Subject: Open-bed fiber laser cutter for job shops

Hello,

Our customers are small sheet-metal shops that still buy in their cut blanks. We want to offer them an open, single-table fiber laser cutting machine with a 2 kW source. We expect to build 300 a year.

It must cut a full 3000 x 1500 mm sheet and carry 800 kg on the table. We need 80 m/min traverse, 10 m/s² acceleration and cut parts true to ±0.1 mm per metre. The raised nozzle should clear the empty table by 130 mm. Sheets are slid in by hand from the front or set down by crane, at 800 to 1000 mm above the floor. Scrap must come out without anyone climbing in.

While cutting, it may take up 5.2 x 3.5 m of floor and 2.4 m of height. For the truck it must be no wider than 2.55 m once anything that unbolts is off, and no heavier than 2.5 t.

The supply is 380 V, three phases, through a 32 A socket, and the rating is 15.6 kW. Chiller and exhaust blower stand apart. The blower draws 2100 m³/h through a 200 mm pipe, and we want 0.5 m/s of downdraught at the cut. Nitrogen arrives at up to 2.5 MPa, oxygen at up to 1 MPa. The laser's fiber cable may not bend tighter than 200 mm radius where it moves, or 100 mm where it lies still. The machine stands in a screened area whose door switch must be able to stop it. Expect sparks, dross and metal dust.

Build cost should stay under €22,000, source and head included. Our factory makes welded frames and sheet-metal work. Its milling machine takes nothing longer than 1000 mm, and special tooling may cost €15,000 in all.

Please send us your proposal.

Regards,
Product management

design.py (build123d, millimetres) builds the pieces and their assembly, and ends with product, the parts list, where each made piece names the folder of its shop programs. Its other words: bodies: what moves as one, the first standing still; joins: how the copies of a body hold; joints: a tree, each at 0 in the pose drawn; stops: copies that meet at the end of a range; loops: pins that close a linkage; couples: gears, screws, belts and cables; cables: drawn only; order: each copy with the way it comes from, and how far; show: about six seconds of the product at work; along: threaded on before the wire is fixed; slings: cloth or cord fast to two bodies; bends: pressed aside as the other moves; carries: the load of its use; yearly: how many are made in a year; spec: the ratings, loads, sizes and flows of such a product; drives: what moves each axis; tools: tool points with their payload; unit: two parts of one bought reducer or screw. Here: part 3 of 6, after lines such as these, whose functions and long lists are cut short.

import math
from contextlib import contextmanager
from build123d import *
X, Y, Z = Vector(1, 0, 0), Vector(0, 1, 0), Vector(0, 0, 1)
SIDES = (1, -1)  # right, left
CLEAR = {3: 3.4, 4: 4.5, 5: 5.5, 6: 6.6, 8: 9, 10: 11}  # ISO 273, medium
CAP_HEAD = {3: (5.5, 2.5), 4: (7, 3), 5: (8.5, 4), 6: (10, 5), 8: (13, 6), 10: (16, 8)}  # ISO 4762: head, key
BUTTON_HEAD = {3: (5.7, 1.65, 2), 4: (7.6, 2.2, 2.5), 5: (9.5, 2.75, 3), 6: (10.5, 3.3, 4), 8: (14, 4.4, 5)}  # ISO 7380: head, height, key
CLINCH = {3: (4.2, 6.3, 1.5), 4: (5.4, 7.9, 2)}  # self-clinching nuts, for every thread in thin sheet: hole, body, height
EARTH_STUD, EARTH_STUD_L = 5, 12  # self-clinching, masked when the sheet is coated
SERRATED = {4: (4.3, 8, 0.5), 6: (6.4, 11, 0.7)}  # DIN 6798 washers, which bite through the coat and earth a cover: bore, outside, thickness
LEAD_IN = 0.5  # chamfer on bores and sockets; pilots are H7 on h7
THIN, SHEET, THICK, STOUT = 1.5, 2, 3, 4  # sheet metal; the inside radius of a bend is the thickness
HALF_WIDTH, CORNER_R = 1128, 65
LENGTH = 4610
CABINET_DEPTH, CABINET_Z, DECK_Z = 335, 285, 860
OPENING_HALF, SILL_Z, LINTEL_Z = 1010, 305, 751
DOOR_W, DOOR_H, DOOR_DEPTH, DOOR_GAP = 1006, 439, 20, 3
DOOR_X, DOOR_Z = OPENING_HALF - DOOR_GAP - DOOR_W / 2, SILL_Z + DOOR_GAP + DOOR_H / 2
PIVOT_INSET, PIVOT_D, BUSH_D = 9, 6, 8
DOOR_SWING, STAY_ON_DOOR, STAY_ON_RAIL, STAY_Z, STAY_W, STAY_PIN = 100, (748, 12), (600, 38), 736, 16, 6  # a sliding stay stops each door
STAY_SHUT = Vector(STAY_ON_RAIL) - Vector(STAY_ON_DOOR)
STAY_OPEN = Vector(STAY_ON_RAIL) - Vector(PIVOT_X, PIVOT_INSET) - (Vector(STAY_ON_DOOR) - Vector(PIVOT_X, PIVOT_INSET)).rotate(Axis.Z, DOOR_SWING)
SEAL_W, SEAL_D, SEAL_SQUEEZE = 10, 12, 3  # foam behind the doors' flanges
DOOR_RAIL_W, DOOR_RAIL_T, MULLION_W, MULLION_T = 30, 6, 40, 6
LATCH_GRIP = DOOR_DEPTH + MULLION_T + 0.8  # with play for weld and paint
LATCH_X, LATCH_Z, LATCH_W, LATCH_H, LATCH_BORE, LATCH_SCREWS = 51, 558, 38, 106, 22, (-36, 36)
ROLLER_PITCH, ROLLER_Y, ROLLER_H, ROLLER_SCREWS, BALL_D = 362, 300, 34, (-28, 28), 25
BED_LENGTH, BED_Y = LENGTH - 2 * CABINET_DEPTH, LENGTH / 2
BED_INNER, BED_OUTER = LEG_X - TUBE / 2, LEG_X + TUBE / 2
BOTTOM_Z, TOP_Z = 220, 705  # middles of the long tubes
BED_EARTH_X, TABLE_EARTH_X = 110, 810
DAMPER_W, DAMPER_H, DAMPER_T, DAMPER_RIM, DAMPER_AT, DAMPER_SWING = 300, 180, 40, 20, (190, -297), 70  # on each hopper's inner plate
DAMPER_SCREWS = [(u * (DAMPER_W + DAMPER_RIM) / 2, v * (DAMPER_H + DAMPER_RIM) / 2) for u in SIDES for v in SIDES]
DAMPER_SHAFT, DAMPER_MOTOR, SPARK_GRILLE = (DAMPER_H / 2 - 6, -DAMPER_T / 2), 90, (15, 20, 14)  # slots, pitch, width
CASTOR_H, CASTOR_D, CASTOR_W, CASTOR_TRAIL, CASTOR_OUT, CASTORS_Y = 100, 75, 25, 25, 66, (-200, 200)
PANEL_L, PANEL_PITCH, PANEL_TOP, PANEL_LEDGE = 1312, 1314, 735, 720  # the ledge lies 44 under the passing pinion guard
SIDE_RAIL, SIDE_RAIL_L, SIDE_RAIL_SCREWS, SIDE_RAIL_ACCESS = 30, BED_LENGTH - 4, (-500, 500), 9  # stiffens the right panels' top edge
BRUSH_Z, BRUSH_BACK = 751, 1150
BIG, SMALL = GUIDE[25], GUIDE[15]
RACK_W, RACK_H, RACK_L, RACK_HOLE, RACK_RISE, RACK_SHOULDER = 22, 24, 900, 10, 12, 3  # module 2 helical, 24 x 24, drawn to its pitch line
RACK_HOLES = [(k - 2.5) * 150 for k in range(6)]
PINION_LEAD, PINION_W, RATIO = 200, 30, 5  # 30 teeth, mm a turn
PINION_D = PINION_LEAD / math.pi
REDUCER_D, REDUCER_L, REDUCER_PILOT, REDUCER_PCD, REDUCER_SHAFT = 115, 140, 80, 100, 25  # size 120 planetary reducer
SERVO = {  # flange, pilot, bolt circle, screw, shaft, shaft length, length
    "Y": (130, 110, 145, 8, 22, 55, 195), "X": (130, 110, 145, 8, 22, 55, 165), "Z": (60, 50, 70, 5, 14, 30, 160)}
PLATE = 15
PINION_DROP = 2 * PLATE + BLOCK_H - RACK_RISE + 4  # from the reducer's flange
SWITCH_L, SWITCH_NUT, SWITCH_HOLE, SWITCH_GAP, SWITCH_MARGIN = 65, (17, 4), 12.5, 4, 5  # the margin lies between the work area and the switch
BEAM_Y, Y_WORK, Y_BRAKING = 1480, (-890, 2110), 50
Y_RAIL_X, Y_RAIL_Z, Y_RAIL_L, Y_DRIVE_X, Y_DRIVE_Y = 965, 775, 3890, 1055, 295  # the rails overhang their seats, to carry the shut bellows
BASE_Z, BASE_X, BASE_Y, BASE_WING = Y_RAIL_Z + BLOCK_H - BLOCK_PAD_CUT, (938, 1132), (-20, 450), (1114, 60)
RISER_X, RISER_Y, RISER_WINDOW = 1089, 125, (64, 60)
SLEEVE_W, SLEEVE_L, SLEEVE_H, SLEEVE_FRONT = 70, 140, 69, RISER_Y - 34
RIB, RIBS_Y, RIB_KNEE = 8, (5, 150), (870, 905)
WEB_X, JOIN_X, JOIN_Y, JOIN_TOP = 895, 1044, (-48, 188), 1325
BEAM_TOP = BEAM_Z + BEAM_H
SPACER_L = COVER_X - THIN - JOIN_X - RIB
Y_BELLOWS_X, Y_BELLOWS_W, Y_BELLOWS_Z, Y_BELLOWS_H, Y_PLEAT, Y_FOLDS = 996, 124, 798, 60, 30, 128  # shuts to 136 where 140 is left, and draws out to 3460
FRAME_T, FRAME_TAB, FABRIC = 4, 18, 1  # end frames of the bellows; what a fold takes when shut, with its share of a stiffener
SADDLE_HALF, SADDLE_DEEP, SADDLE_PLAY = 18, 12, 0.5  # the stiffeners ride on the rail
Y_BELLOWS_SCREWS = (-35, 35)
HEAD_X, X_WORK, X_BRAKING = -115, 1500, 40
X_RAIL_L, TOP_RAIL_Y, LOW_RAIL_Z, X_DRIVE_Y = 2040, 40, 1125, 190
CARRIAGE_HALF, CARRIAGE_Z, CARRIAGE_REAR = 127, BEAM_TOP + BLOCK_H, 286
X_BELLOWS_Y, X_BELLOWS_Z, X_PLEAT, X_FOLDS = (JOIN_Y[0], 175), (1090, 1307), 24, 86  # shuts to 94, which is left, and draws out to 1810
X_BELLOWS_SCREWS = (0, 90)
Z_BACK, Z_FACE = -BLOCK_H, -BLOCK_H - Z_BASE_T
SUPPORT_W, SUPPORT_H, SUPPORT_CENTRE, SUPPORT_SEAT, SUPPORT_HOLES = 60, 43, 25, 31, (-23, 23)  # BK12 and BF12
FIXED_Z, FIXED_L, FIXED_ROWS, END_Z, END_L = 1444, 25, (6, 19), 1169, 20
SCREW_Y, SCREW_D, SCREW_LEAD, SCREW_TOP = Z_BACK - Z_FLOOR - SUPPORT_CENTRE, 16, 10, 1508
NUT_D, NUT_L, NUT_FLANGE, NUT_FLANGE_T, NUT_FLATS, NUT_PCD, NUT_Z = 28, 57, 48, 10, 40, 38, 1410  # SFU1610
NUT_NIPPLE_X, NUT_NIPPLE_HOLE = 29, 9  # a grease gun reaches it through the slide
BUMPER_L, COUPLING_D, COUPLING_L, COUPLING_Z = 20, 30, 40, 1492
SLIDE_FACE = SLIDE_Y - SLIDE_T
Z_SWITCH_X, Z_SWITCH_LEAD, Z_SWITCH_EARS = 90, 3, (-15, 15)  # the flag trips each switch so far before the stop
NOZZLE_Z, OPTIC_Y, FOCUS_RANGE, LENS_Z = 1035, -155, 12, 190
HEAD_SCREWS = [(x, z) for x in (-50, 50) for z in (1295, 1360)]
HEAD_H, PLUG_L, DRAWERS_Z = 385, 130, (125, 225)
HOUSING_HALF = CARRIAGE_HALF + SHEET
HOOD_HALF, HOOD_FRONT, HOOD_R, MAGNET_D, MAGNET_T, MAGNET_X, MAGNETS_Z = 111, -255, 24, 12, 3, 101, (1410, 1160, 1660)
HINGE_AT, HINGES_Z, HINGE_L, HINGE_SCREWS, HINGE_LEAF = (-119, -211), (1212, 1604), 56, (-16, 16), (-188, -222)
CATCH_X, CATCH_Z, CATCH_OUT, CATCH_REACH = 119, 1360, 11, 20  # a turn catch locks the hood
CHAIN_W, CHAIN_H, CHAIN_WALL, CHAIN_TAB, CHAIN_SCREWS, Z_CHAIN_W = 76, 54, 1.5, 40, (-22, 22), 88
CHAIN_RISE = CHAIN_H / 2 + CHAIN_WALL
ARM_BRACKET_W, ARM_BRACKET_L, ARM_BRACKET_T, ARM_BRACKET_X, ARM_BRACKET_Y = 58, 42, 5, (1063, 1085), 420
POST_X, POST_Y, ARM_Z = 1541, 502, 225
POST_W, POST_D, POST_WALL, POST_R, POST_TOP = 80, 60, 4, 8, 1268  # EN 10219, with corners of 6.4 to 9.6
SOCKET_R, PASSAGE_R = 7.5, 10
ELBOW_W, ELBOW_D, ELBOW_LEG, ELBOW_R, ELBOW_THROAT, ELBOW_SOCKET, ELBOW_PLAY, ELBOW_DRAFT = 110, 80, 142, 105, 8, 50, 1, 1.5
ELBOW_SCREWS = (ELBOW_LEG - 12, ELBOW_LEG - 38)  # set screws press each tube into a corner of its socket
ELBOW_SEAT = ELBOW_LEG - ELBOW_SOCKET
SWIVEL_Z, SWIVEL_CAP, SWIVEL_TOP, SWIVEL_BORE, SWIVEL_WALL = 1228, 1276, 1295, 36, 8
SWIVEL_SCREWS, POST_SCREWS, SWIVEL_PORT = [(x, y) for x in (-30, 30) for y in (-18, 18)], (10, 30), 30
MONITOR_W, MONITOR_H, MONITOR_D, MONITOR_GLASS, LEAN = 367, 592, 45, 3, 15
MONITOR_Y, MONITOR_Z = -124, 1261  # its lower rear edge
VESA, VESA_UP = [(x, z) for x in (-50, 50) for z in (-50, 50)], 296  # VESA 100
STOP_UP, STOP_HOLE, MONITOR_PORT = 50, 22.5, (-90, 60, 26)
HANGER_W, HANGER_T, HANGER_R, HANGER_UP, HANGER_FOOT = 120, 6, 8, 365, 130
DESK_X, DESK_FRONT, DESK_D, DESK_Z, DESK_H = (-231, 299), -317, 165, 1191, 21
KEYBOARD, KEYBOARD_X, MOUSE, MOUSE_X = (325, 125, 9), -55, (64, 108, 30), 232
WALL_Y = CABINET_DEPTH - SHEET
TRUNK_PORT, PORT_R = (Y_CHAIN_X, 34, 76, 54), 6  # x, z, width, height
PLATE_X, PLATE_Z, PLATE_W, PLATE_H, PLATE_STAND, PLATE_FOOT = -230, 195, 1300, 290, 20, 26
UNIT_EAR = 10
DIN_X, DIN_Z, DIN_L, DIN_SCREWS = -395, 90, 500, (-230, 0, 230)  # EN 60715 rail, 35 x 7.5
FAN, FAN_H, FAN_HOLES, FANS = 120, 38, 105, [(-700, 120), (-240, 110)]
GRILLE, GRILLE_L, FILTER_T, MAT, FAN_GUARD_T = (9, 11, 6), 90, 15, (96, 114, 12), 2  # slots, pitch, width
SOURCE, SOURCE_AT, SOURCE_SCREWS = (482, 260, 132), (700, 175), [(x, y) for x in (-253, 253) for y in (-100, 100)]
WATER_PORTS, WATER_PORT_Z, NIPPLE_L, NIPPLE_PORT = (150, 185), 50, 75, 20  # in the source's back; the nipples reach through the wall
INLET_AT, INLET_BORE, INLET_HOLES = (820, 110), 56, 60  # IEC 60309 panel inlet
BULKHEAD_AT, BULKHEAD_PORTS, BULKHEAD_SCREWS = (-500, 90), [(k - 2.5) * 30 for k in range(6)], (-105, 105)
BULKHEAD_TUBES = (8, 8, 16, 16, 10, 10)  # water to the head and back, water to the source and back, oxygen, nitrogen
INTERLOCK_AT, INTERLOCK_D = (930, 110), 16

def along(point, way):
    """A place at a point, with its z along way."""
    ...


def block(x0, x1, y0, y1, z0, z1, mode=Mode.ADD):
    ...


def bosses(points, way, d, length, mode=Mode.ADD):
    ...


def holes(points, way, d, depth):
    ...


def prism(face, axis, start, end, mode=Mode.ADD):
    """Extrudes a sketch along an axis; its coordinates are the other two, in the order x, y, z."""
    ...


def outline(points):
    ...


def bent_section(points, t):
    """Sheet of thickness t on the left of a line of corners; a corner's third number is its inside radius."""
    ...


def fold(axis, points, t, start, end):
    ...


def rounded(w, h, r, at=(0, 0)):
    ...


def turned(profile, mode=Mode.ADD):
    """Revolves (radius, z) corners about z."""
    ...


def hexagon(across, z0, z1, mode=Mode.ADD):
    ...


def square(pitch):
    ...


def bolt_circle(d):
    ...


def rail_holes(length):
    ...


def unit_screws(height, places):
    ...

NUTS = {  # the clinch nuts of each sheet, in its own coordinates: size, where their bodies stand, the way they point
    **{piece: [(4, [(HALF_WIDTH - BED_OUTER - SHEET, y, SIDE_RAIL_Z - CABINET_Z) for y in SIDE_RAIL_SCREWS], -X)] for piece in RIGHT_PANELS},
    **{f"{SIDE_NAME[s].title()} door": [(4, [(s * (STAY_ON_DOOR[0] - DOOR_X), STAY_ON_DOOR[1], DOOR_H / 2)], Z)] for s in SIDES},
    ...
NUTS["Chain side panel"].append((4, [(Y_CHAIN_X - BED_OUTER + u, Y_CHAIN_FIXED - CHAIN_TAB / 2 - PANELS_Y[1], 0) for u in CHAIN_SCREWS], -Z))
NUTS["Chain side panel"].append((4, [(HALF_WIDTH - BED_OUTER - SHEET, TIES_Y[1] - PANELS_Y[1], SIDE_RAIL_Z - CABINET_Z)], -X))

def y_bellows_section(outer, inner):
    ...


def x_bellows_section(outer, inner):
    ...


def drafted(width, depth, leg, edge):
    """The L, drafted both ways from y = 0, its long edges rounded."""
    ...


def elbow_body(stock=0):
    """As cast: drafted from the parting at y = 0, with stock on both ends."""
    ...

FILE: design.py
def elbow_passage(leg):
    """The cored way for the cables, a little under the tubes' bore."""
    return drafted(POST_W - 2 * POST_WALL, POST_D - 2 * POST_WALL, leg, PASSAGE_R)


def elbow_screws():
    """Where the set screws' tips bear on the tubes, and the way they point."""
    return [([p for u in ELBOW_SCREWS for p in ((-u, POST_D / 2, 0), (0, POST_D / 2, u))], -Y),
            ([(POST_W / 2, 0, u) for u in ELBOW_SCREWS], -X), ([(-u, 0, -POST_W / 2) for u in ELBOW_SCREWS], Z)]


def make_elbow():
    w, d, shift = POST_W + ELBOW_PLAY, POST_D + ELBOW_PLAY, ELBOW_PLAY / 2
    with BuildPart() as elbow:
        add(elbow_body())
        block(-ELBOW_LEG, ELBOW_W, -ELBOW_D, ELBOW_D, -ELBOW_W, ELBOW_LEG, Mode.INTERSECT)
        add(elbow_passage(ELBOW_LEG + 1), mode=Mode.SUBTRACT)
        prism(rounded(d, w, SOCKET_R, (shift, -shift)), "x", -ELBOW_LEG, -ELBOW_SEAT, Mode.SUBTRACT)
        prism(rounded(w, d, SOCKET_R, (shift, shift)), "z", ELBOW_SEAT, ELBOW_LEG, Mode.SUBTRACT)
        for end in (elbow.faces().sort_by(Axis.X)[0], elbow.faces().sort_by(Axis.Z)[-1]):
            chamfer(end.inner_wires()[0].edges(), LEAD_IN)
        for tips, way in elbow_screws():
            holes(tips, -way, 8, ELBOW_W - POST_W)
    return elbow.part


def on_monitor(up, behind=0):
    """(y, z) of a point on the monitor's leaning back, z from the swivel's top."""
    a = math.radians(LEAN)
    return (MONITOR_Y + up * math.sin(a) + behind * math.cos(a), MONITOR_Z - SWIVEL_TOP + up * math.cos(a) - behind * math.sin(a))


def up_monitor(z, behind=0):
    """How far up the monitor's back a height lies."""
    return (z - on_monitor(0, behind)[1]) / math.cos(math.radians(LEAN))


MONITOR_NORMAL = Vector(0, math.cos(math.radians(LEAN)), -math.sin(math.radians(LEAN)))


def make_hanger():
    """Carries the monitor on its face and the keyboard tray on its foot."""
    low = DESK_Z - THICK - HANGER_T - SWIVEL_TOP
    heel = on_monitor(up_monitor(low, HANGER_T), HANGER_T)
    with BuildPart() as hanger:
        fold("x", [(heel[0] - HANGER_FOOT, low), (*heel, HANGER_R), on_monitor(HANGER_UP, HANGER_T)], HANGER_T, -HANGER_W / 2, HANGER_W / 2)
        holes([(x, *on_monitor(VESA_UP + v)) for x, v in VESA], MONITOR_NORMAL, CLEAR[4], HANGER_T)
    return hanger.part


def make_swivel_bracket():
    toe = on_monitor(up_monitor(0, HANGER_T), HANGER_T)
    with BuildPart() as bracket:
        fold("x", [on_monitor(150, HANGER_T), (*toe, HANGER_R), (45, 0)], HANGER_T, -HANGER_W / 2, HANGER_W / 2)
        holes([(0, 0, 0)], Z, SWIVEL_PORT, HANGER_T)
        holes([(x, y, 0) for x, y in SWIVEL_SCREWS], Z, CLEAR[6], HANGER_T)
    return bracket.part


def make_keyboard_tray():
    (x0, x1), e = DESK_X, 2 * THICK
    with BuildPart() as tray:
        fold("y", [(x1, -DESK_H), (x1, 0), (x0, 0), (x0, -DESK_H)], THICK, e, DESK_D - 2 * e)
        fold("x", [(DESK_D - 2 * e, 0), (0, 0), (0, -DESK_H)], THICK, x0 + e, x1 - e)
    return tray.part


def make_monitor_housing():
    """Origin on its back, in the middle of the lower edge."""
    w, d, e = MONITOR_W / 2, MONITOR_D - MONITOR_GLASS, 2 * THIN
    with BuildPart() as housing:
        fold("z", [(w, -d), (w, 0), (-w, 0), (-w, -d)], THIN, e, MONITOR_H - e)
        fold("x", [(-d, 0), (0, 0), (0, MONITOR_H), (-d, MONITOR_H)], THIN, e - w, w - e)
        holes([(x, 0, VESA_UP + z) for x, z in VESA], -Y, CLEAR[4], THIN)
        holes([(MONITOR_PORT[0], 0, MONITOR_PORT[1])], -Y, MONITOR_PORT[2], THIN)
        holes([(w, -MONITOR_D / 2, STOP_UP)], -X, STOP_HOLE, THIN)
    return housing.part


# ================================================================ bought: fasteners
def make_cap_screw(size, length):
    head, key = CAP_HEAD[size]
    with BuildPart() as screw:
        turned([(0, -length), (size / 2, -length), (size / 2, 0), (head / 2, 0), (head / 2, size), (0, size)])
        hexagon(key, size * 0.45, size, Mode.SUBTRACT)
    return screw.part


def make_button_screw(size, length):
    head, h, key = BUTTON_HEAD[size]
    with BuildPart() as screw:
        turned([(0, -length), (size / 2, -length), (size / 2, 0), (head / 2, 0), (head / 2, 0.2 * h), (0.4 * head, 0.65 * h), (0.65 * key, h), (0, h)])
        hexagon(key, 0.35 * h, h, Mode.SUBTRACT)
    return screw.part


def make_set_screw(size, length):
    with BuildPart() as screw:
        bosses([(0, 0, 0)], -Z, size, length)
        hexagon(size / 2, -size / 2, 0, Mode.SUBTRACT)
    return screw.part


def make_pin(d, z0, z1):
    with BuildPart() as pin:
        turned([(0, z0), (0.4 * d, z0), (d / 2, z0 + 0.1 * d), (d / 2, z1 - 0.1 * d), (0.4 * d, z1), (0, z1)])
    return pin.part


def make_magnet():
    with BuildPart() as magnet:
        bosses([(0, 0, 0)], Z, MAGNET_D, MAGNET_T)
    return magnet.part


def make_nut(size, across, h):
    with BuildPart() as nut:
        hexagon(across, 0, h)
        holes([(0, 0, 0)], Z, size, h)
    return nut.part


def make_ring(bore, d, h):
    with BuildPart() as ring:
        with BuildSketch():
            Circle(d / 2)
            Circle(bore / 2, mode=Mode.SUBTRACT)
        extrude(amount=h)
    return ring.part


def make_clinch_nut(size):
    shank, body, h = CLINCH[size]
    with BuildPart() as nut:
        turned([(size / 2, -0.9), (shank / 2, -0.9), (shank / 2, 0), (body / 2, 0), (body / 2, h), (size / 2, h)])
    return nut.part


def make_earth_stud():
    """Its head lies flush in the sheet's far face."""
    r = EARTH_STUD / 2
    with BuildPart() as stud:
        turned([(0, 0), (r, 0), (r, EARTH_STUD_L - 0.6), (r - 0.6, EARTH_STUD_L), (0, EARTH_STUD_L)])
    return stud.part


def make_spacer():
    with BuildPart() as spacer:
        hexagon(10, 0, SPACER_L)
        bosses([(0, 0, 0)], -Z, 6, RIB - 1)
        holes([(0, 0, SPACER_L)], -Z, 6, 14)
    return spacer.part


def make_pivot_screw():
    """Origin under the shoulder."""
    with BuildPart() as screw:
        turned([(0, -6), (2.5, -6), (2.5, 0), (PIVOT_D / 2, 0), (PIVOT_D / 2, 6), (5, 6), (5, 10.5), (0, 10.5)])
        hexagon(3, 8, 10.5, Mode.SUBTRACT)
    return screw.part


def make_pivot_bush():
    bore = PIVOT_D / 2 + 0.05
    with BuildPart() as bush:
        turned([(bore, 0), (6, 0), (6, DOOR_GAP), (BUSH_D / 2, DOOR_GAP), (BUSH_D / 2, DOOR_GAP + THIN), (bore, DOOR_GAP + THIN)])
    return bush.part


# ================================================================ bought: guides and drives
def rail_section(guide, play=0):
    w, h = guide["w"] / 2 + play, guide["h"] + play
    right = [(w, 0), (w, 0.3 * h), (w - 0.13 * h, 0.42 * h), (w - 0.13 * h, 0.55 * h), (w, 0.7 * h), (w, 0.88 * h), (w - 0.12 * h, h)]
    return outline(right + [(-x, z) for x, z in right[::-1]])


def make_rail(guide, length):
    points = [(0, y, guide["h"]) for y in rail_holes(length)]
    with BuildPart() as rail:
        prism(rail_section(guide), "y", -length / 2, length / 2)
        holes(points, -Z, CLEAR[guide["screw"]], guide["h"])
        holes(points, -Z, *guide["sink"])
    return rail.part


def make_block(guide):
    """Origin on the rail's seat; steel body, with ball returns and wipers at its ends, and the nipple toward +y."""
    (w, length, h), (nipple, out, high) = guide["block"], guide["nipple"]
    with BuildPart() as runner:
        block(-w / 2, w / 2, -0.35 * length, 0.35 * length, guide["under"], h)
        block(0.5 - w / 2, w / 2 - 0.5, -length / 2, length / 2, guide["under"], h - 1)
        bosses([(0, length / 2, high)], Y, nipple, out)
        prism(rail_section(guide, 0.04), "y", -length / 2, length / 2, Mode.SUBTRACT)
        holes([(x, y, h) for x, y in square(guide["holes"])], -Z, guide["screw"], guide["thread"])
    return runner.part


def make_rack():
    """Origin under its back; the teeth face +x."""
    points = [(RACK_HOLE, y, RACK_H) for y in RACK_HOLES]
    with BuildPart() as rack:
        block(0, RACK_W, -RACK_L / 2, RACK_L / 2, 0, RACK_H)
        holes(points, -Z, CLEAR[6], RACK_H)
        holes(points, -Z, 11, 7)
    return rack.part


def make_pinion():
    """Origin on the reducer's flange, as for the reducer's own pieces."""
    r, bore, z = PINION_D / 2, REDUCER_SHAFT / 2, -PINION_DROP
    with BuildPart() as pinion:
        turned([(bore, z), (r - 1, z), (r, z + 1), (r, z + PINION_W - 1), (r - 1, z + PINION_W), (22, z + PINION_W), (22, -8), (bore, -8)])
        block(0, bore + 3.3, -4, 4, z, 0, Mode.SUBTRACT)  # DIN 6885 keyway
    return pinion.part


def make_reducer():
    flange, pilot, circle, screw, *_ = SERVO["Y"]
    with BuildPart() as case:
        turned([(0, -4), (REDUCER_PILOT / 2 - 1, -4), (REDUCER_PILOT / 2, -3), (REDUCER_PILOT / 2, 0), (REDUCER_D / 2, 0), (REDUCER_D / 2, REDUCER_L - 35), (0, REDUCER_L - 35)])
        prism(rounded(flange, flange, 10), "z", REDUCER_L - 35, REDUCER_L)
        turned([(0, -4), (17.55, -4), (17.55, 45), (42, 45), (42, 76), (24, 76), (24, REDUCER_L - 7), (pilot / 2, REDUCER_L - 7), (pilot / 2, REDUCER_L), (0, REDUCER_L)], Mode.SUBTRACT)
        holes([(x, y, 0) for x, y in bolt_circle(REDUCER_PCD)], Z, 8, 17)
        holes([(x, y, REDUCER_L) for x, y in bolt_circle(circle)], -Z, screw, 19)
    return case.part


def make_reducer_output():
    """Planet carrier and shaft, with its key."""
    r, end = REDUCER_SHAFT / 2, 1 - PINION_DROP
    with BuildPart() as shaft:
        turned([(0, end), (r - 1, end), (r, end + 1), (r, -8), (17.5, -8), (17.5, 45.1), (40, 45.1), (40, 75), (0, 75)])
        block(0, r + 3, -4, 4, end + 4, -12)
        holes([(0, 0, end)], Z, 8, 22)
    return shaft.part


def make_reducer_input():
    """Clamp hub of the sun gear."""
    shaft, length = SERVO["Y"][4:6]
    with BuildPart() as hub:
        bosses([(0, 0, 75.5)], Z, 46, REDUCER_L - 85.5)
        holes([(0, 0, REDUCER_L - length - 1)], Z, shaft, length)
        block(0, 23, -0.75, 0.75, REDUCER_L - 35, REDUCER_L, Mode.SUBTRACT)
    return hub.part


def servo_plugs(axis):
    """Where the power and the encoder plug stand out, along +x."""
    flange, *_, length = SERVO[axis]
    return [(flange / 2 + 16, 0, length - 62), (flange / 2 + 16, 0, length - 25)]


def make_servo(axis):
    """Origin on its flange; the shaft points down."""
    flange, pilot, circle, screw, shaft, _, length = SERVO[axis]
    corners, relief = bolt_circle(circle), CAP_HEAD[screw][0] + 3
    with BuildPart() as case:
        prism(rounded(flange, flange, flange / 13), "z", 0, length - 8)
        for x, y in corners:
            block(x - math.copysign(relief / 2, x), 2 * x, y - math.copysign(relief / 2, y), 2 * y, 1.5 * screw, length, Mode.SUBTRACT)
        bosses([(0, 0, length - 8)], Z, 0.7 * flange, 8)
        bosses([(0, 0, 0)], -Z, pilot, flange / 26)
        bosses(servo_plugs(axis), -X, 22, 18)
        holes([(x, y, 0) for x, y in corners], Z, CLEAR[screw], 1.5 * screw)
        holes([(0, 0, -6)], Z, shaft + 0.1, length - 14)
        holes([(0, 0, 20)], Z, flange / 2 + 1, length - 70)
    return case.part


def make_rotor(axis):
    flange, *_, shaft, out, length = SERVO[axis]
    with BuildPart() as rotor:
        turned([(0, -out), (shaft / 2 - 0.5, -out), (shaft / 2, 0.5 - out), (shaft / 2, 20.1), (flange / 4, 20.1), (flange / 4, length - 50.1),
                (shaft / 2, length - 50.1), (shaft / 2, length - 21), (0, length - 21)])
    return rotor.part


def make_ball_screw():
    """Origin on its shoulder under the fixed bearings; ends to BK12 and BF12."""
    low, top = END_Z + END_L - FIXED_Z, SCREW_TOP - FIXED_Z
    with BuildPart() as screw:
        turned([(0, low - 14), (5, low - 14), (5, low - 1), (SCREW_D / 2, low - 1), (SCREW_D / 2, 0), (6, 0), (6, FIXED_L + 14), (5, FIXED_L + 14), (5, top), (0, top)])
    return screw.part


def make_ball_nut():
    with BuildPart() as nut:
        with BuildSketch():
            Circle(NUT_FLANGE / 2)
            Rectangle(NUT_FLANGE, NUT_FLATS, mode=Mode.INTERSECT)
            with Locations(*bolt_circle(NUT_PCD)):
                Circle(CLEAR[5] / 2, mode=Mode.SUBTRACT)
        extrude(amount=NUT_FLANGE_T)
        bosses([(0, 0, 0)], -Z, NUT_D - 0.02, NUT_L - NUT_FLANGE_T)
        bosses([(NUT_FLANGE / 2 - 2, 0, NUT_FLANGE_T / 2)], X, 8, NUT_NIPPLE_X + 6 - NUT_FLANGE / 2)  # angled grease nipple
        bosses([(NUT_NIPPLE_X, 0, NUT_FLANGE_T / 2)], -Y, 6, NUT_FLATS / 2)
        holes([(0, 0, NUT_FLANGE_T)], -Z, SCREW_D + 0.1, NUT_L)
    return nut.part


def make_support(length, rows, bearing):
    """Bearing block; origin on the axis, its foot toward +y."""
    foot, (_, d, width) = SUPPORT_CENTRE, bearing
    with BuildPart() as support:
        block(-SUPPORT_W / 2, SUPPORT_W / 2, foot - SUPPORT_SEAT, foot, 0, length)
        block(-17, 17, foot - SUPPORT_H, foot, 0, length)
        holes([(0, 0, 0)], Z, 18.1, length)
        holes([(0, 0, (length - width) / 2 - 0.05)], Z, d + 0.04, width + 0.1)
        holes([(x, foot, z) for x in SUPPORT_HOLES for z in rows], -Y, CLEAR[6], SUPPORT_SEAT)
    return support.part


def make_bearing(length, bearing, z0, z1):
    """In the middle of its block, with its spacers from z0 to z1."""
    bore, d, width = bearing
    low, high = (length - width) / 2, (length + width) / 2
    with BuildPart() as ring:
        turned([(bore / 2, z0), (9, z0), (9, low), (d / 2, low), (d / 2, high), (9, high), (9, z1), (bore / 2, z1)])
    return ring.part

def make_coupling():
    with BuildPart() as coupling:
        bosses([(0, 0, 0)], Z, COUPLING_D, COUPLING_L)
        holes([(0, 0, 0)], Z, 10, COUPLING_L)
        holes([(0, 0, COUPLING_L)], -Z, SERVO["Z"][4], 19)
        for z in (0, COUPLING_L - 12):
            block(0, COUPLING_D, -0.6, 0.6, z, z + 12, Mode.SUBTRACT)
    return coupling.part


def make_buffer(stop):
    r, stud, t, length = stop["pad"] / 2, stop["stud"] / 2, stop["thread"], stop["long"]
    with BuildPart() as buffer:
        turned([(0, -t), (stud, -t), (stud, 0), (r, 0), (r, length - 2), (r - 2, length), (0, length)])
    return buffer.part


def make_limit_switch():
    """M12 barrel; origin on its face, which senses along +z."""
    with BuildPart() as switch:
        turned([(0, -SWITCH_L), (6, -SWITCH_L), (6, -7), (5.3, -7), (5.3, 0), (0, 0)])
    return switch.part


def make_z_switch():
    with BuildPart() as switch:
        block(-9, 9, SLIDE_FACE - Z_FACE + 3, 0, -9, 9)
        block(-9, 9, -4, 0, -20, 20)
        holes([(0, 0, v) for v in Z_SWITCH_EARS], -Y, CLEAR[4], 4)
    return switch.part


# ================================================================ bought: bellows and chains
def pleats(section, plane, length, folds, depth, rail):
    """Two end flanges and the folds between them, along the plane's normal. rail is the middle of the rail's top in the section.

    Every pleat has a stiffener that rides on the rail; one in four is drawn"""
    step = (length - 2 * FRAME_T) / folds
    insets = [depth - FABRIC - 1 if k % 2 else 1 for k in range(folds)]
    stations = [(0, 0, depth), (FRAME_T, 0, depth), *[(FRAME_T + k * step, insets[k], insets[k] + FABRIC) for k in range(1, folds)], (length - FRAME_T, 0, depth), (length, 0, depth)]
    rings = [[plane.from_local_coords((u, v, at)) for u, v in section(outer, inner)] for at, outer, inner in stations]
    facets = [[a[k - 1], a[k], b[k], b[k - 1]] for a, b in zip(rings, rings[1:]) for k in range(len(a))]
    add(Solid(Shell([Face(Wire.make_polygon(corners)) for corners in (rings[0], *facets, rings[-1])])))
    with BuildSketch(mode=Mode.PRIVATE) as stiffener:
        add(outline(section(0.5, depth)))
        with Locations((rail[0], rail[1] - SADDLE_DEEP)):
            Rectangle(2 * SADDLE_HALF, SADDLE_DEEP + depth + 4, align=(Align.CENTER, Align.MIN))
            Rectangle(BIG["w"] + 2 * SADDLE_PLAY, SADDLE_DEEP, align=(Align.CENTER, Align.MIN), mode=Mode.SUBTRACT)
    extrude([plane.offset(FRAME_T + k * step).location * stiffener.face() for k in range(6, folds - 5, 8)], amount=FABRIC / 2, both=True)


def make_y_bellows(length, rail_side):
    """From the end seat's lug at y = 0 to the fixed frame at -length; the rail lies toward rail_side."""
    with BuildPart() as bellows:
        pleats(y_bellows_section, Plane.XZ, length, Y_FOLDS, Y_PLEAT, (rail_side * (Y_BELLOWS_X - Y_RAIL_X), Y_RAIL_Z + BIG["h"] - Y_BELLOWS_Z))
        block(-48, 48, -FRAME_T, 0, Y_BELLOWS_H, Y_BELLOWS_H + FRAME_TAB)
        holes([(u, 0, Y_BELLOWS_H + FRAME_TAB / 2) for u in Y_BELLOWS_SCREWS], -Y, CLEAR[4], FRAME_T)
    return bellows.part


def x_bellows_length(side):
    return JOIN_X - FRAME_T - CARRIAGE_HALF - side * HEAD_X


def make_x_bellows(side):
    """From the carriage's cheek at x = 0 to the fixed frame."""
    length, h = x_bellows_length(side), X_BELLOWS_Z[1] - X_BELLOWS_Z[0]
    with BuildPart() as bellows:
        pleats(x_bellows_section, Plane.YZ, length, X_FOLDS, X_PLEAT, (TOP_RAIL_Y, BEAM_TOP + BIG["h"] - X_BELLOWS_Z[0]))
        block(0, FRAME_T, X_BELLOWS_SCREWS[0] - 20, X_BELLOWS_SCREWS[1] + 20, h, h + FRAME_TAB)
        holes([(0, y, h + FRAME_TAB / 2) for y in X_BELLOWS_SCREWS], X, CLEAR[4], FRAME_T)
        if side < 0:
            mirror(about=Plane.YZ, mode=Mode.REPLACE)
    return bellows.part


def make_chain(width, radius, fixed, moving, tab_inside=False):
    """Origin at the bend's centre; the runs go to -x, the fixed one below. Each ends in a tab with two holes."""
    def band(half):
        return bent_section([(-fixed, -radius - half), (radius + half, -radius - half, radius - half - 0.01), (radius + half, radius + half, radius - half - 0.01), (-moving, radius + half)], 2 * half)

    with BuildPart() as chain:
        prism(band(CHAIN_H / 2), "y", -width / 2, width / 2)
        prism(band(CHAIN_H / 2 - CHAIN_WALL), "y", CHAIN_WALL - width / 2, width / 2 - CHAIN_WALL, Mode.SUBTRACT)
        for run, z in ((fixed, -radius - CHAIN_RISE), (moving, radius - CHAIN_RISE if tab_inside else radius + CHAIN_H / 2)):
            block(-run - CHAIN_TAB, -run + 15, -CHAIN_W / 2, CHAIN_W / 2, z, z + CHAIN_WALL)
            holes([(-run - CHAIN_TAB / 2, v, z) for v in CHAIN_SCREWS], Z, CLEAR[4], CHAIN_WALL)
    return chain.part


def make_brush():
    """Shuts the right trough; origin on the side rail's top, at the bed's middle. The bristles are drawn as one layer, parted where the gantry stands"""
    back, h, half = BRUSH_BACK - HALF_WIDTH, BRUSH_Z - PANEL_TOP, SIDE_RAIL_L / 2
    with BuildPart() as brush:
        block(2 * SHEET, SIDE_RAIL - 2 * SHEET, -half, half, 0, THIN)
        block(back, back + THIN, -half, half, 0, h + THIN)
        block(BED_OUTER + 1 - HALF_WIDTH, back, -half, half, h, h + THIN)
        for y0, y1 in ((SLEEVE_FRONT, SLEEVE_FRONT + SLEEVE_L), (ARM_BRACKET_Y + ARM_BRACKET_L / 2 - 2 * ARM_BRACKET_T, ARM_BRACKET_Y + ARM_BRACKET_L / 2)):
            block(BED_OUTER - HALF_WIDTH, 0, BEAM_Y + y0 - 2 - BED_Y, BEAM_Y + y1 + 2 - BED_Y, h, h + THIN, Mode.SUBTRACT)
    return brush.part


# ================================================================ bought: cutting head (origin at the nozzle's tip, on the beam's axis)
HEAD_BACK = SLIDE_FACE - OPTIC_Y
HEAD_PORTS = {"gas": (58, 0, 90), "sensor": (-46, 0, 70), "water in": (48, 0, 146), "water out": (-48, 0, 146), "focus": (28, 30, 345)}
PLUG_PORTS = {"in": (-26, 0, 20), "out": (-22, 0, 86)}  # cooling water, from the plug's foot


def make_cutting_head():
    with BuildPart() as head:
        turned([(0, 23), (16, 23), (16, 31), (20, 31), (24, 38), (0, 38)])  # capacitive sensor
        prism(rounded(64, 64, 6), "z", 38, 90)
        holes([(21, -32, 78)], Y, 7, 2)  # the sensor's locking screw
        block(-38, 38, -40, HEAD_BACK, 90, 335)  # window, focus and collimator modules
        for z in (170, 255):
            block(-38, 38, -40, -39, z, z + 1, Mode.SUBTRACT)
        for z in DRAWERS_Z:
            block(-32, 32, -40, -21, z, z + 26, Mode.SUBTRACT)
        turned([(0, 335), (19, 335), (19, 350), (23, 350), (23, HEAD_H - 5), (18, HEAD_H), (0, HEAD_H)])  # QBH socket
        for x, z in HEAD_SCREWS:
            block(0.7 * x, 1.16 * x, HEAD_BACK - 8, HEAD_BACK, z - NOZZLE_Z - 10, z - NOZZLE_Z + 10)
        holes([(x, HEAD_BACK, z - NOZZLE_Z) for x, z in HEAD_SCREWS], -Y, CLEAR[5], 8)
        block(32, 68, -12, 12, 67, 90)  # gas block
        block(-54, -32, -9, 9, 50, 70)  # amplifier socket
        for s in SIDES:
            block(s * 38, s * 54, -7, 7, 110, 124)
        bosses([HEAD_PORTS["water in"], HEAD_PORTS["water out"], HEAD_PORTS["focus"]], -Z, 12, 24)
        turned([(0, 23), (6, 23), (14, 90), (14, LENS_Z - FOCUS_RANGE - 10), (20.05, LENS_Z - FOCUS_RANGE - 10), (20.05, LENS_Z + FOCUS_RANGE + 10),
                (14, LENS_Z + FOCUS_RANGE + 10), (14, 335), (8, 345), (8, HEAD_H), (0, HEAD_H)], Mode.SUBTRACT)
    return head.part


def make_focus_lens():
    """A 30 mm lens in its carrier."""
    with BuildPart() as lens:
        turned([(0, -2), (8, -2.5), (15, -2.5), (15, -10), (20, -10), (20, 10), (15, 10), (15, 1), (8, 3), (0, 3.5)])
    return lens.part


def make_window_drawer():
    with BuildPart() as drawer:
        block(-32, 32, -41, -21, 0, 26)
        bosses([(s * 23, -41, 15) for s in SIDES], -Y, 13, 6)
    return drawer.part


def make_ceramic_ring():
    with BuildPart() as ring:
        turned([(7, 15), (14, 15), (14, 23), (7, 23)])
    return ring.part


def make_lock_ring():
    with BuildPart() as ring:
        turned([(14, 19), (18, 19), (19, 20), (19, 31), (16, 31), (16, 23), (14, 23)])
        with PolarLocations(19.5, 12):
            Cylinder(1.5, 70, mode=Mode.SUBTRACT)
    return ring.part


def make_nozzle():
    with BuildPart() as nozzle:
        turned([(0.75, 0), (2.5, 0), (14, 11), (14, 15), (7, 15), (7, 21), (5, 21), (0.75, 3)])
    return nozzle.part


def make_fiber_plug():
    with BuildPart() as plug:
        turned([(0, -30), (8, -30), (8, 0), (12.5, 0), (12.5, PLUG_L - 50), (6, PLUG_L), (0, PLUG_L)])
        for (x, y, z), way in ((PLUG_PORTS["in"], Z), (PLUG_PORTS["out"], -Z)):  # elbow nipples
            bosses([(x, y, z)], way, 11, 22)
            bosses([(x, y, z + 16 * way.Z)], X, 8, -x)
    return plug.part


# ================================================================ bought: fittings
def make_roller():
    with BuildPart() as cup:
        with BuildSketch():
            Circle(22)
            SlotOverall(70, 16)
        extrude(amount=2)
        turned([(0, 2), (21, 2), (21, 18), (18, 20), (17, 24), (12, 28), (0, 28)])
        with Locations((0, 0, ROLLER_H - BALL_D / 2)):
            Sphere(BALL_D / 2 + 0.05, mode=Mode.SUBTRACT)
        holes([(u, 0, 0) for u in ROLLER_SCREWS], Z, CLEAR[4], 2)
    return cup.part


def make_ball():
    with BuildPart() as ball:
        Sphere(BALL_D / 2)
    return ball.part


def make_latch():
    with BuildPart() as latch:
        with BuildSketch(Plane.XZ):
            SlotOverall(LATCH_H, LATCH_W, rotation=90)
        extrude(amount=9)
        fillet(latch.edges().group_by(Axis.Y)[0], 3)
        bosses([(0, 0, 0)], Y, LATCH_BORE, LATCH_GRIP)
        holes([(0, -9, 0)], Y, 10.1, 50)
        holes([(0, -9, 0)], Y, 16.1, 4)
        holes([(0, 0, v) for v in LATCH_SCREWS], -Y, 4, 7.5)
    return latch.part


def make_latch_spindle():
    y = LATCH_GRIP
    with BuildPart() as spindle:
        bosses([(0, -9, 0)], Y, 16, 3.95)
        bosses([(0, -9, 0)], Y, 10, y + 9)
        block(-3.5, 3.5, y, y + 2.8, -3.5, 3.5)
        block(-0.8, 0.8, -9, -6, -4, 4, Mode.SUBTRACT)
        holes([(0, y + 3, 0)], -Y, 4, 12)
    return spindle.part


def make_latch_tongue():
    """Lies behind the mullion."""
    y = LATCH_GRIP
    with BuildPart() as tongue:
        prism(rounded(52, 16, 5, (-17, 0)), "y", y, y + 3)
        block(-3.52, 3.52, y, y + 3, -3.52, 3.52, Mode.SUBTRACT)
    return tongue.part


def make_hinge_leaf(moving):
    """Origin on the pin, at the hinge's middle."""
    half, x, y = HINGE_L / 2, HINGE_AT[0], HINGE_AT[1]
    with BuildPart() as leaf:
        if moving:
            bosses([(0, 0, -half / 2)], Z, 10, half)
            block(-HOOD_HALF - 2 - x, -HOOD_HALF - x, HINGE_LEAF[1] - 6 - y, -6, -half, half)
            block(0, -HOOD_HALF - x, -6, -1, -half / 2, half / 2)
            holes([(0, 0, -half)], Z, 5.1, HINGE_L)
            holes([(-HOOD_HALF - x, HINGE_LEAF[1] - y, v) for v in HINGE_SCREWS], -X, CLEAR[3], 2)
        else:
            bosses([(0, 0, -half)], Z, 5, HINGE_L)
            bosses([(0, 0, -half), (0, 0, half / 2 + 0.1)], Z, 10, half / 2 - 0.1)
            block(-HOUSING_HALF - 2 - x, -HOUSING_HALF - x, 3, HINGE_LEAF[0] + 8 - y, -half, half)
            for z in (-half, half / 2 + 0.1):
                block(-HOUSING_HALF - 2 - x, 0, 3, 5, z, z + half / 2 - 0.1)
            holes([(-HOUSING_HALF - x, HINGE_LEAF[0] - y, v) for v in HINGE_SCREWS], -X, CLEAR[3], 2)
    return leaf.part


def make_catch():
    """Origin on the housing's lip; it stands out along +z."""
    with BuildPart() as catch:
        hexagon(10, 0, CATCH_OUT - 0.05)
        turned([(0, -4), (2, -4), (2, 1), (2.5, 1), (2.5, CATCH_OUT + 2.05), (4.5, CATCH_OUT + 2.05), (4.5, CATCH_OUT + 4), (0, CATCH_OUT + 4)])
    return catch.part


def make_catch_finger():
    with BuildPart() as finger:
        with BuildSketch(Plane.XY.offset(CATCH_OUT)):
            SlotCenterPoint((2.5 - CATCH_REACH / 2, 0), (0, 0), 10)
            Circle(2.55, mode=Mode.SUBTRACT)
        extrude(amount=2)
    return finger.part


def make_stay():
    """Origin on the door's pin; the rail's pin runs in the slot, whose end stops the door."""
    end = STAY_OPEN.length - 0.1
    with BuildPart() as stay:
        with BuildSketch():
            SlotCenterPoint((end / 2, 0), (0, 0), STAY_W)
            SlotCenterPoint(((STAY_SHUT.length - 5 + end) / 2, 0), (end, 0), STAY_PIN + 0.2, mode=Mode.SUBTRACT)
            Circle(STAY_PIN / 2 + 0.05, mode=Mode.SUBTRACT)
        extrude(amount=THICK)
    return stay.part


STAY_PINS = {"Stay pivot": (DOOR_Z + DOOR_H / 2 - THIN - STAY_Z, 3.5), "Stay pin": (LINTEL_Z - STAY_Z, DOOR_RAIL_T)}  # collar's top over the stay's underside, thread


def make_stay_pin(top, length):
    """Origin under the stay."""
    r = STAY_PIN / 2
    with BuildPart() as pin:
        turned([(0, -4), (5.5, -4), (5.5, 0), (r, 0), (r, THICK + 0.1), (4.5, THICK + 0.1), (4.5, top), (2, top), (2, top + length), (0, top + length)])
        hexagon(3, -4, -1.5, Mode.SUBTRACT)
    return pin.part


def make_door_seal():
    """Runs along sill, jamb and lintel; origin in the middle of the opening, on the seal's face."""
    h, x0 = (LINTEL_Z - SILL_Z) / 2, MULLION_W / 2
    with BuildPart() as seal:
        block(x0, OPENING_HALF, 0, SEAL_D, -h, h)
        block(x0, OPENING_HALF - SEAL_W, 0, SEAL_D, SEAL_W - h, h - SEAL_W, Mode.SUBTRACT)
    return seal.part


def make_castor():
    """Origin under the shelf, on the stem."""
    axle, half = CASTOR_D / 2 - CASTOR_H, CASTOR_W / 2 + 0.5
    with BuildPart() as fork:
        turned([(0, -18), (23, -18), (23, -4), (16, 0), (5, 0), (5, 14), (0, 14)])
        for s in SIDES:
            prism(outline([(-16, -17), (16, -17), (CASTOR_TRAIL + 11, axle - 9), (CASTOR_TRAIL - 11, axle - 9)]), "y", s * (half + 1) - 1, s * (half + 1) + 1)
        bosses([(CASTOR_TRAIL, -half - 5, axle)], Y, 8, 2 * half + 10)
    return fork.part


def make_castor_wheel():
    axle = (CASTOR_TRAIL, -CASTOR_W / 2, CASTOR_D / 2 - CASTOR_H)
    with BuildPart() as wheel:
        bosses([axle], Y, CASTOR_D, CASTOR_W)
        fillet(wheel.edges().filter_by(GeomType.CIRCLE), 4)
        holes([axle], Y, 8.1, CASTOR_W)
    return wheel.part


def make_damper():
    """Frame and actuator; origin in the middle of the face that lies on the hopper. A gasket on its other face meets the duct."""
    w, h = DAMPER_W / 2 + DAMPER_RIM, DAMPER_H / 2 + DAMPER_RIM
    with BuildPart() as damper:
        block(-w, w, -h, h, -DAMPER_T, 0)
        block(-w - DAMPER_MOTOR, -w, h - DAMPER_MOTOR, h, 2 - DAMPER_T, -2)
        block(-DAMPER_W / 2, DAMPER_W / 2, -DAMPER_H / 2, DAMPER_H / 2, -DAMPER_T, 0, Mode.SUBTRACT)
        holes([(-w - 40.1, *DAMPER_SHAFT)], X, 10.1, 2 * w + 35.2)
        holes([(x, y, 0) for x, y in DAMPER_SCREWS], -Z, 5, 13)
    return damper.part


def make_damper_flap():
    (y, z), w = DAMPER_SHAFT, DAMPER_W / 2 + DAMPER_RIM
    with BuildPart() as flap:
        bosses([(-w - 40, y, z)], X, 10, 2 * w + 35)
        block(0.5 - DAMPER_W / 2, DAMPER_W / 2 - 0.5, 0.5 - DAMPER_H / 2, y, z - THIN / 2, z + THIN / 2)
    return flap.part


def swivel_screws():
    """Where its set screws' tips bear on the post, and the way they point."""
    return [([(0, POST_D / 2, -drop) for drop in POST_SCREWS], -Y), ([(POST_W / 2, 0, -drop) for drop in POST_SCREWS], -X)]


def make_swivel_base():
    """Origin on the post's top."""
    top = SWIVEL_CAP - POST_TOP
    with BuildPart() as base:
        prism(rounded(POST_W + 2 * SWIVEL_WALL, POST_D + 2 * SWIVEL_WALL, POST_R + SWIVEL_WALL), "z", SWIVEL_Z - POST_TOP, top)
        prism(rounded(POST_W + ELBOW_PLAY, POST_D + ELBOW_PLAY, SOCKET_R, (ELBOW_PLAY / 2, ELBOW_PLAY / 2)), "z", SWIVEL_Z - POST_TOP, 0, Mode.SUBTRACT)
        turned([(0, top), (22, top), (22, top + 6), (25, top + 6), (25, top + 10), (0, top + 10)])
        holes([(0, 0, 0)], Z, SWIVEL_BORE, 30)
        for tips, way in swivel_screws():
            holes(tips, -way, 6, SWIVEL_WALL)
    return base.part


def make_swivel_head():
    h = SWIVEL_TOP - SWIVEL_CAP
    with BuildPart() as head:
        turned([(22.05, 0), (44, 0), (44, h), (SWIVEL_BORE / 2, h), (SWIVEL_BORE / 2, 10.05), (25.05, 10.05), (25.05, 5.95), (22.05, 5.95)])
        holes([(x, y, h) for x, y in SWIVEL_SCREWS], -Z, 6, 14)
    return head.part


def make_display():
    """A 21.5 inch touch panel, upright, behind one pane."""
    w = MONITOR_W / 2
    with BuildPart() as display:
        prism(rounded(MONITOR_W, MONITOR_H, 3, (0, MONITOR_H / 2)), "y", -MONITOR_D, MONITOR_GLASS - MONITOR_D)
        block(25 - w, w - 25, MONITOR_GLASS - MONITOR_D, -THIN, 90, MONITOR_H - 12)
        holes([(x, -THIN, VESA_UP + z) for x, z in VESA], -Y, 4, 10)
    return display.part


def make_stop_button():
    """Origin on the panel, the mushroom toward +z."""
    with BuildPart() as button:
        turned([(0, -40), (11, -40), (11, 0), (14, 0), (14, 3), (9, 3), (9, 6), (16, 6), (16, 13), (11, 17), (0, 18)])
    return button.part


def make_control(top, key=False):
    """A 22 mm panel unit: a bezel round a button, a lens or a lock that stands top high."""
    with BuildPart() as control:
        turned([(0, -40), (11, -40), (11, 0), (15, 0), (15, 4), (13, 6), (11, 6), (11, top - 2), (9, top), (0, top)])
        if key:
            prism(rounded(20, 18, 5, (0, top + 8)), "y", -1, 1)
    return control.part


def make_hole_plug():
    """Shuts a control's hole that isn't used; origin on the panel."""
    with BuildPart() as plug:
        turned([(0, -12), (11, -12), (11, 0), (14, 0), (14, 3), (0, 3)])
    return plug.part


def make_main_switch():
    """Its plate and threaded neck; origin on the panel."""
    with BuildPart() as switch:
        prism(rounded(64, 64, 4), "z", 0, 4)
        bosses([(0, 0, 0)], -Z, 22, 20)
        turned([(0, -15.05), (6.05, -15.05), (6.05, -11.95), (4.05, -11.95), (4.05, 4), (0, 4)], Mode.SUBTRACT)
    return switch.part


def make_switch_handle():
    """The hole takes a padlock."""
    with BuildPart() as handle:
        turned([(0, -15), (6, -15), (6, -12), (4, -12), (4, 4.05), (24, 4.05), (24, 10), (0, 10)])
        prism(rounded(46, 12, 5), "z", 10, 30)
        holes([(12, -6, 20)], Y, 8.5, 12)
    return handle.part


def make_switch_contacts():
    with BuildPart() as contacts:
        block(-28, 28, -28, 28, -70, -10)
        holes([(0, 0, -10)], -Z, 22, 10)
    return contacts.part


def make_keyboard():
    w, d, h = KEYBOARD
    with BuildPart() as keyboard:
        prism(rounded(w, d, 6), "z", 0, h - 2)
        with Locations((0, 0, h - 1)):
            with GridLocations(19, 19, 16, 6):
                Box(16, 16, 2)
    return keyboard.part


def make_mouse():
    w, d, h = MOUSE
    with BuildPart() as mouse:
        for f, z in ((0.94, 0), (1, 0.25), (0.88, 0.62), (0.58, 0.9), (0.2, 1)):
            with BuildSketch(Plane.XY.offset(z * h)):
                Ellipse(f * w / 2, f * d / 2)
        loft()
    return mouse.part


# ================================================================ bought: electrics, gas and oil (origin on the back, the face toward -y)
def make_unit(w, d, h):
    """A case with two fixing ears and terminals on its face."""
    with BuildPart() as unit:
        block(-w / 2, w / 2, -d, 0, -h / 2, h / 2)
        block(-min(w / 2, 20), min(w / 2, 20), -2, 0, -h / 2 - 2 * UNIT_EAR + 3, h / 2 + 2 * UNIT_EAR - 3)
        block(-0.35 * w, -0.05 * w, -d - 8, -d, -0.4 * h, 0.1 * h)
        block(0.1 * w, 0.35 * w, -d - 8, -d, -0.3 * h, 0.3 * h)
        holes([(x, 0, z) for x, z in unit_screws(h, [(0, 0)])], -Y, CLEAR[4], 2)
    return unit.part


def make_valve(w, d, h):
    """A valve body under its coil or bonnet, with two fixing ears."""
    with BuildPart() as valve:
        block(-w / 2, w / 2, -d, 0, -h / 2, 0)
        bosses([(0, -d / 2, 0)], Z, min(w, d) - 6, h / 2)
        block(-12, 12, -2, 0, -h / 2 - 2 * UNIT_EAR + 3, h / 2 + 2 * UNIT_EAR - 3)
        holes([(x, 0, z) for x, z in unit_screws(h, [(0, 0)])], -Y, CLEAR[4], 2)
    return valve.part


def make_din_rail():
    right = [(13.5, 0), (13.5, -6.5), (17.5, -6.5), (17.5, -7.5), (12.5, -7.5), (12.5, -1)]
    with BuildPart() as rail:
        prism(outline([(y, z) for z, y in right + [(-z, y) for z, y in right[::-1]]]), "x", -DIN_L / 2, DIN_L / 2)
        holes([(u, 0, 0) for u in DIN_SCREWS], -Y, CLEAR[4], 1)
    return rail.part


def make_module(w, d):
    """Clips over the rail's lips."""
    upper = [(-7.5, 17.5), (-6.5, 17.5), (-6.5, 16.9), (-5, 17.5), (-3, 17.5), (-3, 45), (-0.7 * d, 45), (-0.7 * d, 22.5), (-d, 22.5)]
    with BuildPart() as module:
        prism(outline(upper + [(y, -z) for y, z in upper[::-1]]), "x", -w / 2, w / 2)
        block(-0.4 * w, 0.4 * w, -d - 6, -d, -4, 4)
    return module.part


def make_fan():
    with BuildPart() as fan:
        prism(rounded(FAN, FAN, 6), "z", 0, FAN_H)
        holes([(0, 0, 0)], Z, FAN - 6, FAN_H)
        bosses([(0, 0, 0)], Z, 48, FAN_H - 4)
        for angle in (0, 90):
            with Locations(Location((0, 0, 1.5), (0, 0, angle))):
                Box(FAN - 2, 6, 3)
        with Locations(*[Rot(Z=360 * k / 7) * Pos(38, 0, FAN_H / 2) * Rot(X=35) for k in range(7)]):
            Box(32, 28, 1.5)
        holes([(x, y, 0) for x, y in square(FAN_HOLES)], Z, CLEAR[4], FAN_H)
    return fan.part


def make_fan_guard():
    with BuildPart() as guard:
        with BuildSketch():
            for r in range(55, 9, -9):
                Circle(r + 1)
                Circle(r - 1, mode=Mode.SUBTRACT)
            for angle in (45, -45):
                Rectangle(FAN_HOLES * math.sqrt(2), 2, rotation=angle)
            with Locations(*square(FAN_HOLES)):
                Circle(5)
                Circle(CLEAR[4] / 2, mode=Mode.SUBTRACT)
        extrude(amount=FAN_GUARD_T)
    return guard.part


def make_filter_frame(hole):
    """Lies on a grille; the mat slides out of its side."""
    w, length, t = MAT
    with BuildPart() as frame:
        prism(rounded(FAN, FAN, 6), "z", 0, FILTER_T)
        block(-w / 2, w / 2, -FAN / 2, length - FAN / 2, 0, t, Mode.SUBTRACT)
        prism(rounded(GRILLE_L, GRILLE_L + 4, 6), "z", 0, FILTER_T, Mode.SUBTRACT)
        holes([(x, y, 0) for x, y in square(FAN_HOLES)], Z, hole, FILTER_T)
    return frame.part


def make_filter_mat():
    w, length, t = MAT
    with BuildPart() as mat:
        block(-w / 2, w / 2, -FAN / 2, length - FAN / 2, 0, t)
    return mat.part


def make_source():
    """Origin under its middle; the fiber leaves on the right, power and signals enter on the left, and water at the back."""
    w, d, h = SOURCE
    with BuildPart() as source:
        block(-w / 2, w / 2, -d / 2, d / 2, 0, h)
        block(-w / 2 - 22, w / 2 + 22, -d / 2 + 15, d / 2 - 15, 0, 3)
        bosses([(w / 2, -70, 50)], X, 22, 25)
        holes([(x, d / 2, WATER_PORT_Z) for x in WATER_PORTS], -Y, 16, 12)
        holes([(x, y, 0) for x, y in SOURCE_SCREWS], Z, CLEAR[4], 3)
    return source.part


def make_water_nipple():
    """Origin on the source's back. It puts the hose's joint outside the cabinet."""
    with BuildPart() as nipple:
        bosses([(0, 0, -10)], Z, 16, NIPPLE_L + 10)
        hexagon(19, NIPPLE_L - 35, NIPPLE_L - 25)
        holes([(0, 0, -10)], Z, 11, NIPPLE_L + 10)
    return nipple.part


def make_inlet():
    """Origin on the panel; the collar and its five pins point along +z."""
    with BuildPart() as inlet:
        prism(rounded(INLET_HOLES + 15, INLET_HOLES + 15, 6), "z", 0, 3)
        turned([(0, -30), (INLET_BORE / 2 - 1, -30), (INLET_BORE / 2 - 1, 0), (35, 0), (35, 58), (32, 58), (32, 12), (0, 12)])
        with Locations((0, 0, 30)):
            with PolarLocations(15, 5):
                Cylinder(3, 36)
        holes([(x, y, 0) for x, y in square(INLET_HOLES)], Z, CLEAR[4], 3)
    return inlet.part


def make_cable_bush(d, t):
    """A rubber grommet for a wall t thick; origin under its flange, and its lip snaps behind the wall."""
    r = d / 2
    with BuildPart() as bush:
        turned([(r - 1.5, -t - 2), (r - 0.5, -t - 2), (r + 0.7, -t), (r, -t), (r, 0), (r + 3, 0), (r + 3, 1.5), (r - 1.5, 1.5)])
    return bush.part


def port_plug(w, h, t, flange):
    """Fills a port in a wall t thick, between a flange and a lip."""
    prism(rounded(w, h, PORT_R), "y", 0, t)
    prism(rounded(w + 6, h + 6, PORT_R + 3), "y", -flange, 0)
    extrude(Pos(Y * t) * Plane.XZ.location * rounded(w + 1.4, h + 1.4, PORT_R + 0.7), amount=2, dir=Y, taper=25)


def make_port_liner(w, h, t):
    with BuildPart() as liner:
        port_plug(w, h, t, 1.5)
        prism(rounded(w - 3, h - 3, PORT_R - 1.5), "y", -1.5, t + 2, Mode.SUBTRACT)
    return liner.part


def make_cable_entry(w, h, t, lines):
    """A split rubber block that grips each line; lines are (x, z, diameter). Its slits aren't drawn"""
    with BuildPart() as entry:
        port_plug(w, h, t, 10)
        for x, z, d in lines:
            holes([(x, -10, z)], Y, d, t + 12)
    return entry.part


def make_interlock_socket():
    """Origin on the panel, the socket toward +z."""
    r = INTERLOCK_D / 2
    with BuildPart() as socket:
        turned([(0, -10), (r, -10), (r, 0), (r + 3, 0), (r + 3, 4), (7, 4), (7, 14), (6, 14), (6, 6), (0, 6)])
    return socket.part


def make_bulkhead():
    """Oxygen, nitrogen, and flow and return of both water circuits."""
    with BuildPart() as plate:
        prism(rounded(230, 44, 5), "y", -3, 0)
        for u, d in zip(BULKHEAD_PORTS, BULKHEAD_TUBES):
            bosses([(u, -20, 0)], Y, d + 8, 40)
            if u in BULKHEAD_PORTS[4:]:  # the gases' compression nuts
                with Locations((u, -14, 0), (u, 14, 0)):
                    add(Rot(X=90) * make_nut(d, 19, 12).moved(Pos(Z * -6)))
            holes([(u, -20, 0)], Y, d, 40)
        holes([(u, 0, 0) for u in BULKHEAD_SCREWS], -Y, CLEAR[4], 3)
    return plate.part


# ================================================================ where each copy goes, in the order of assembly
# Every screw on the gantry, the carriage and the slide, the doors' pivot screws and the console's set screws go in with medium thread locker.
PLACES, BODIES, JOINS, SCREWS, ORDER = {}, {"frame": []}, [], {}, []
BENCHES = [ORDER]
HERE = Location()
TURNED = Rot(Z=180)
GANTRY = Pos(0, BEAM_Y, 0)
CARRIAGE = Pos(HEAD_X, BEAM_Y, 0)
FRONT, REAR = Pos(0, 0, CABINET_Z), Pos(0, LENGTH, CABINET_Z) * TURNED
CONSOLE = Pos(POST_X, POST_Y, 0)
MONITOR = CONSOLE * Pos(0, MONITOR_Y, MONITOR_Z) * Rot(X=-LEAN)
PANEL = FRONT * Pos(PLATE_X, WALL_Y - PLATE_STAND, PLATE_Z)
GAS_PANEL = REAR * Pos(0, WALL_Y, 0)
HEAD = CARRIAGE * Pos(0, OPTIC_Y, NOZZLE_Z)
TRUNK_ENTRY, SERVICE_ENTRY = (FRONT * Pos(s * TRUNK_PORT[0], WALL_Y, TRUNK_PORT[1]) for s in SIDES)
RISER_ENTRY = GANTRY * Pos(RISER_X, RISER_Y, BASE_Z + PLATE) * Rot(X=-90)
BED_EARTH = (BED_EARTH_X, CABINET_DEPTH, TOP_Z - CABINET_Z)


def facing(side):
    return HERE if side > 0 else TURNED


def spot(place, point):
    return (place * Pos(Vector(point))).position


def heading(place, way):
    return spot(place, way) - place.position


def numbers(vector):
    return [round(v, 4) + 0 for v in vector]


def copies(piece, places, body="frame"):
    """Registers copies, and gives their names."""
    known = PLACES.setdefault(piece, [])
    names = [f"{piece}-{len(known) + k + 1}" for k in range(len(places))]
    known += places
    BODIES.setdefault(body, []).extend(names)
    return names


def step(names, way=Z, travel=100, path=None, **more):
    BENCHES[-1].append({"put": list(names), **({"path": [numbers(p) for p in path]} if path else {"from": numbers(way), "travel": travel}), **more})
    return names


def put(piece, places, way=Z, travel=100, body="frame", path=None):
    return step(copies(piece, places, body), way, travel, path)


def put_one(piece, place, way=Z, travel=100, body="frame", path=None):
    return put(piece, [place], way, travel, body, path)[0]


def pour(piece, places, body="frame"):
    names = copies(piece, places, body)
    BENCHES[-1].append({"put": names, "in_place": "poured"})
    return names


@contextmanager
def bench(name, way=Z, travel=100, path=None):
    """What is built aside first, and then put on as one."""
    BENCHES.append([])
    yield
    steps = BENCHES.pop()
    BENCHES[-1].append({"group": name, "steps": steps})
    step(["@" + name], way, travel, path)


def join(kind, one, *others):
    JOINS.extend([one, other, kind] for other in others)


def screw(kind, size, length, at, points, way, body="frame", path=None):
    """Screws whose heads bear at the points and whose shanks point along way."""
    name = f"{kind} screw M{size}x{length}"
    SCREWS[name] = {"bought": f"{dict(Cap='ISO4762', Button='ISO7380', Set='ISO4026')[kind]} M{size}x{length}", "finish": "blackened steel" if kind != "Button" else "zinc steel"}
    return put(name, [at * along(p, -way) for p in points], heading(at, -way), length + 2, body, path)


def earthing_screw(kind, size, length, at, point, way):
    put_one(f"Serrated washer M{size}", at * along(point, -way), heading(at, -way), 10)
    screw(kind, size, length, at, [Vector(point) - way * SERRATED[size][2]], way)


def set_screws(size, length, at, rows):
    for tips, way in rows:
        screw("Set", size, length, at, [Vector(tip) - way * length for tip in tips], way)


def put_sheet(piece, place, way=Z, travel=100, body="frame", studs=()):
    """A sheet, with the clinch nuts and earth studs that are pressed into it first."""
    with bench(f"{piece.lower()} {len(PLACES.get(piece, ())) + 1}", way, travel):
        sheet = put_one(piece, place, body=body)
        for size, points, out in NUTS.get(piece, ()):
            join("press", sheet, *put(f"Clinch nut M{size}", [place * along(p, out) for p in points], heading(place, out), 30, body))
        for point, out, t in studs:
            stud = place * along(point, out)
            join("press", sheet, put_one("Earth stud", stud, heading(stud, -Z), 20, body))
            put_one("Earth nut", stud * Pos(0, 0, t), heading(stud, Z), 20, body)
    return sheet
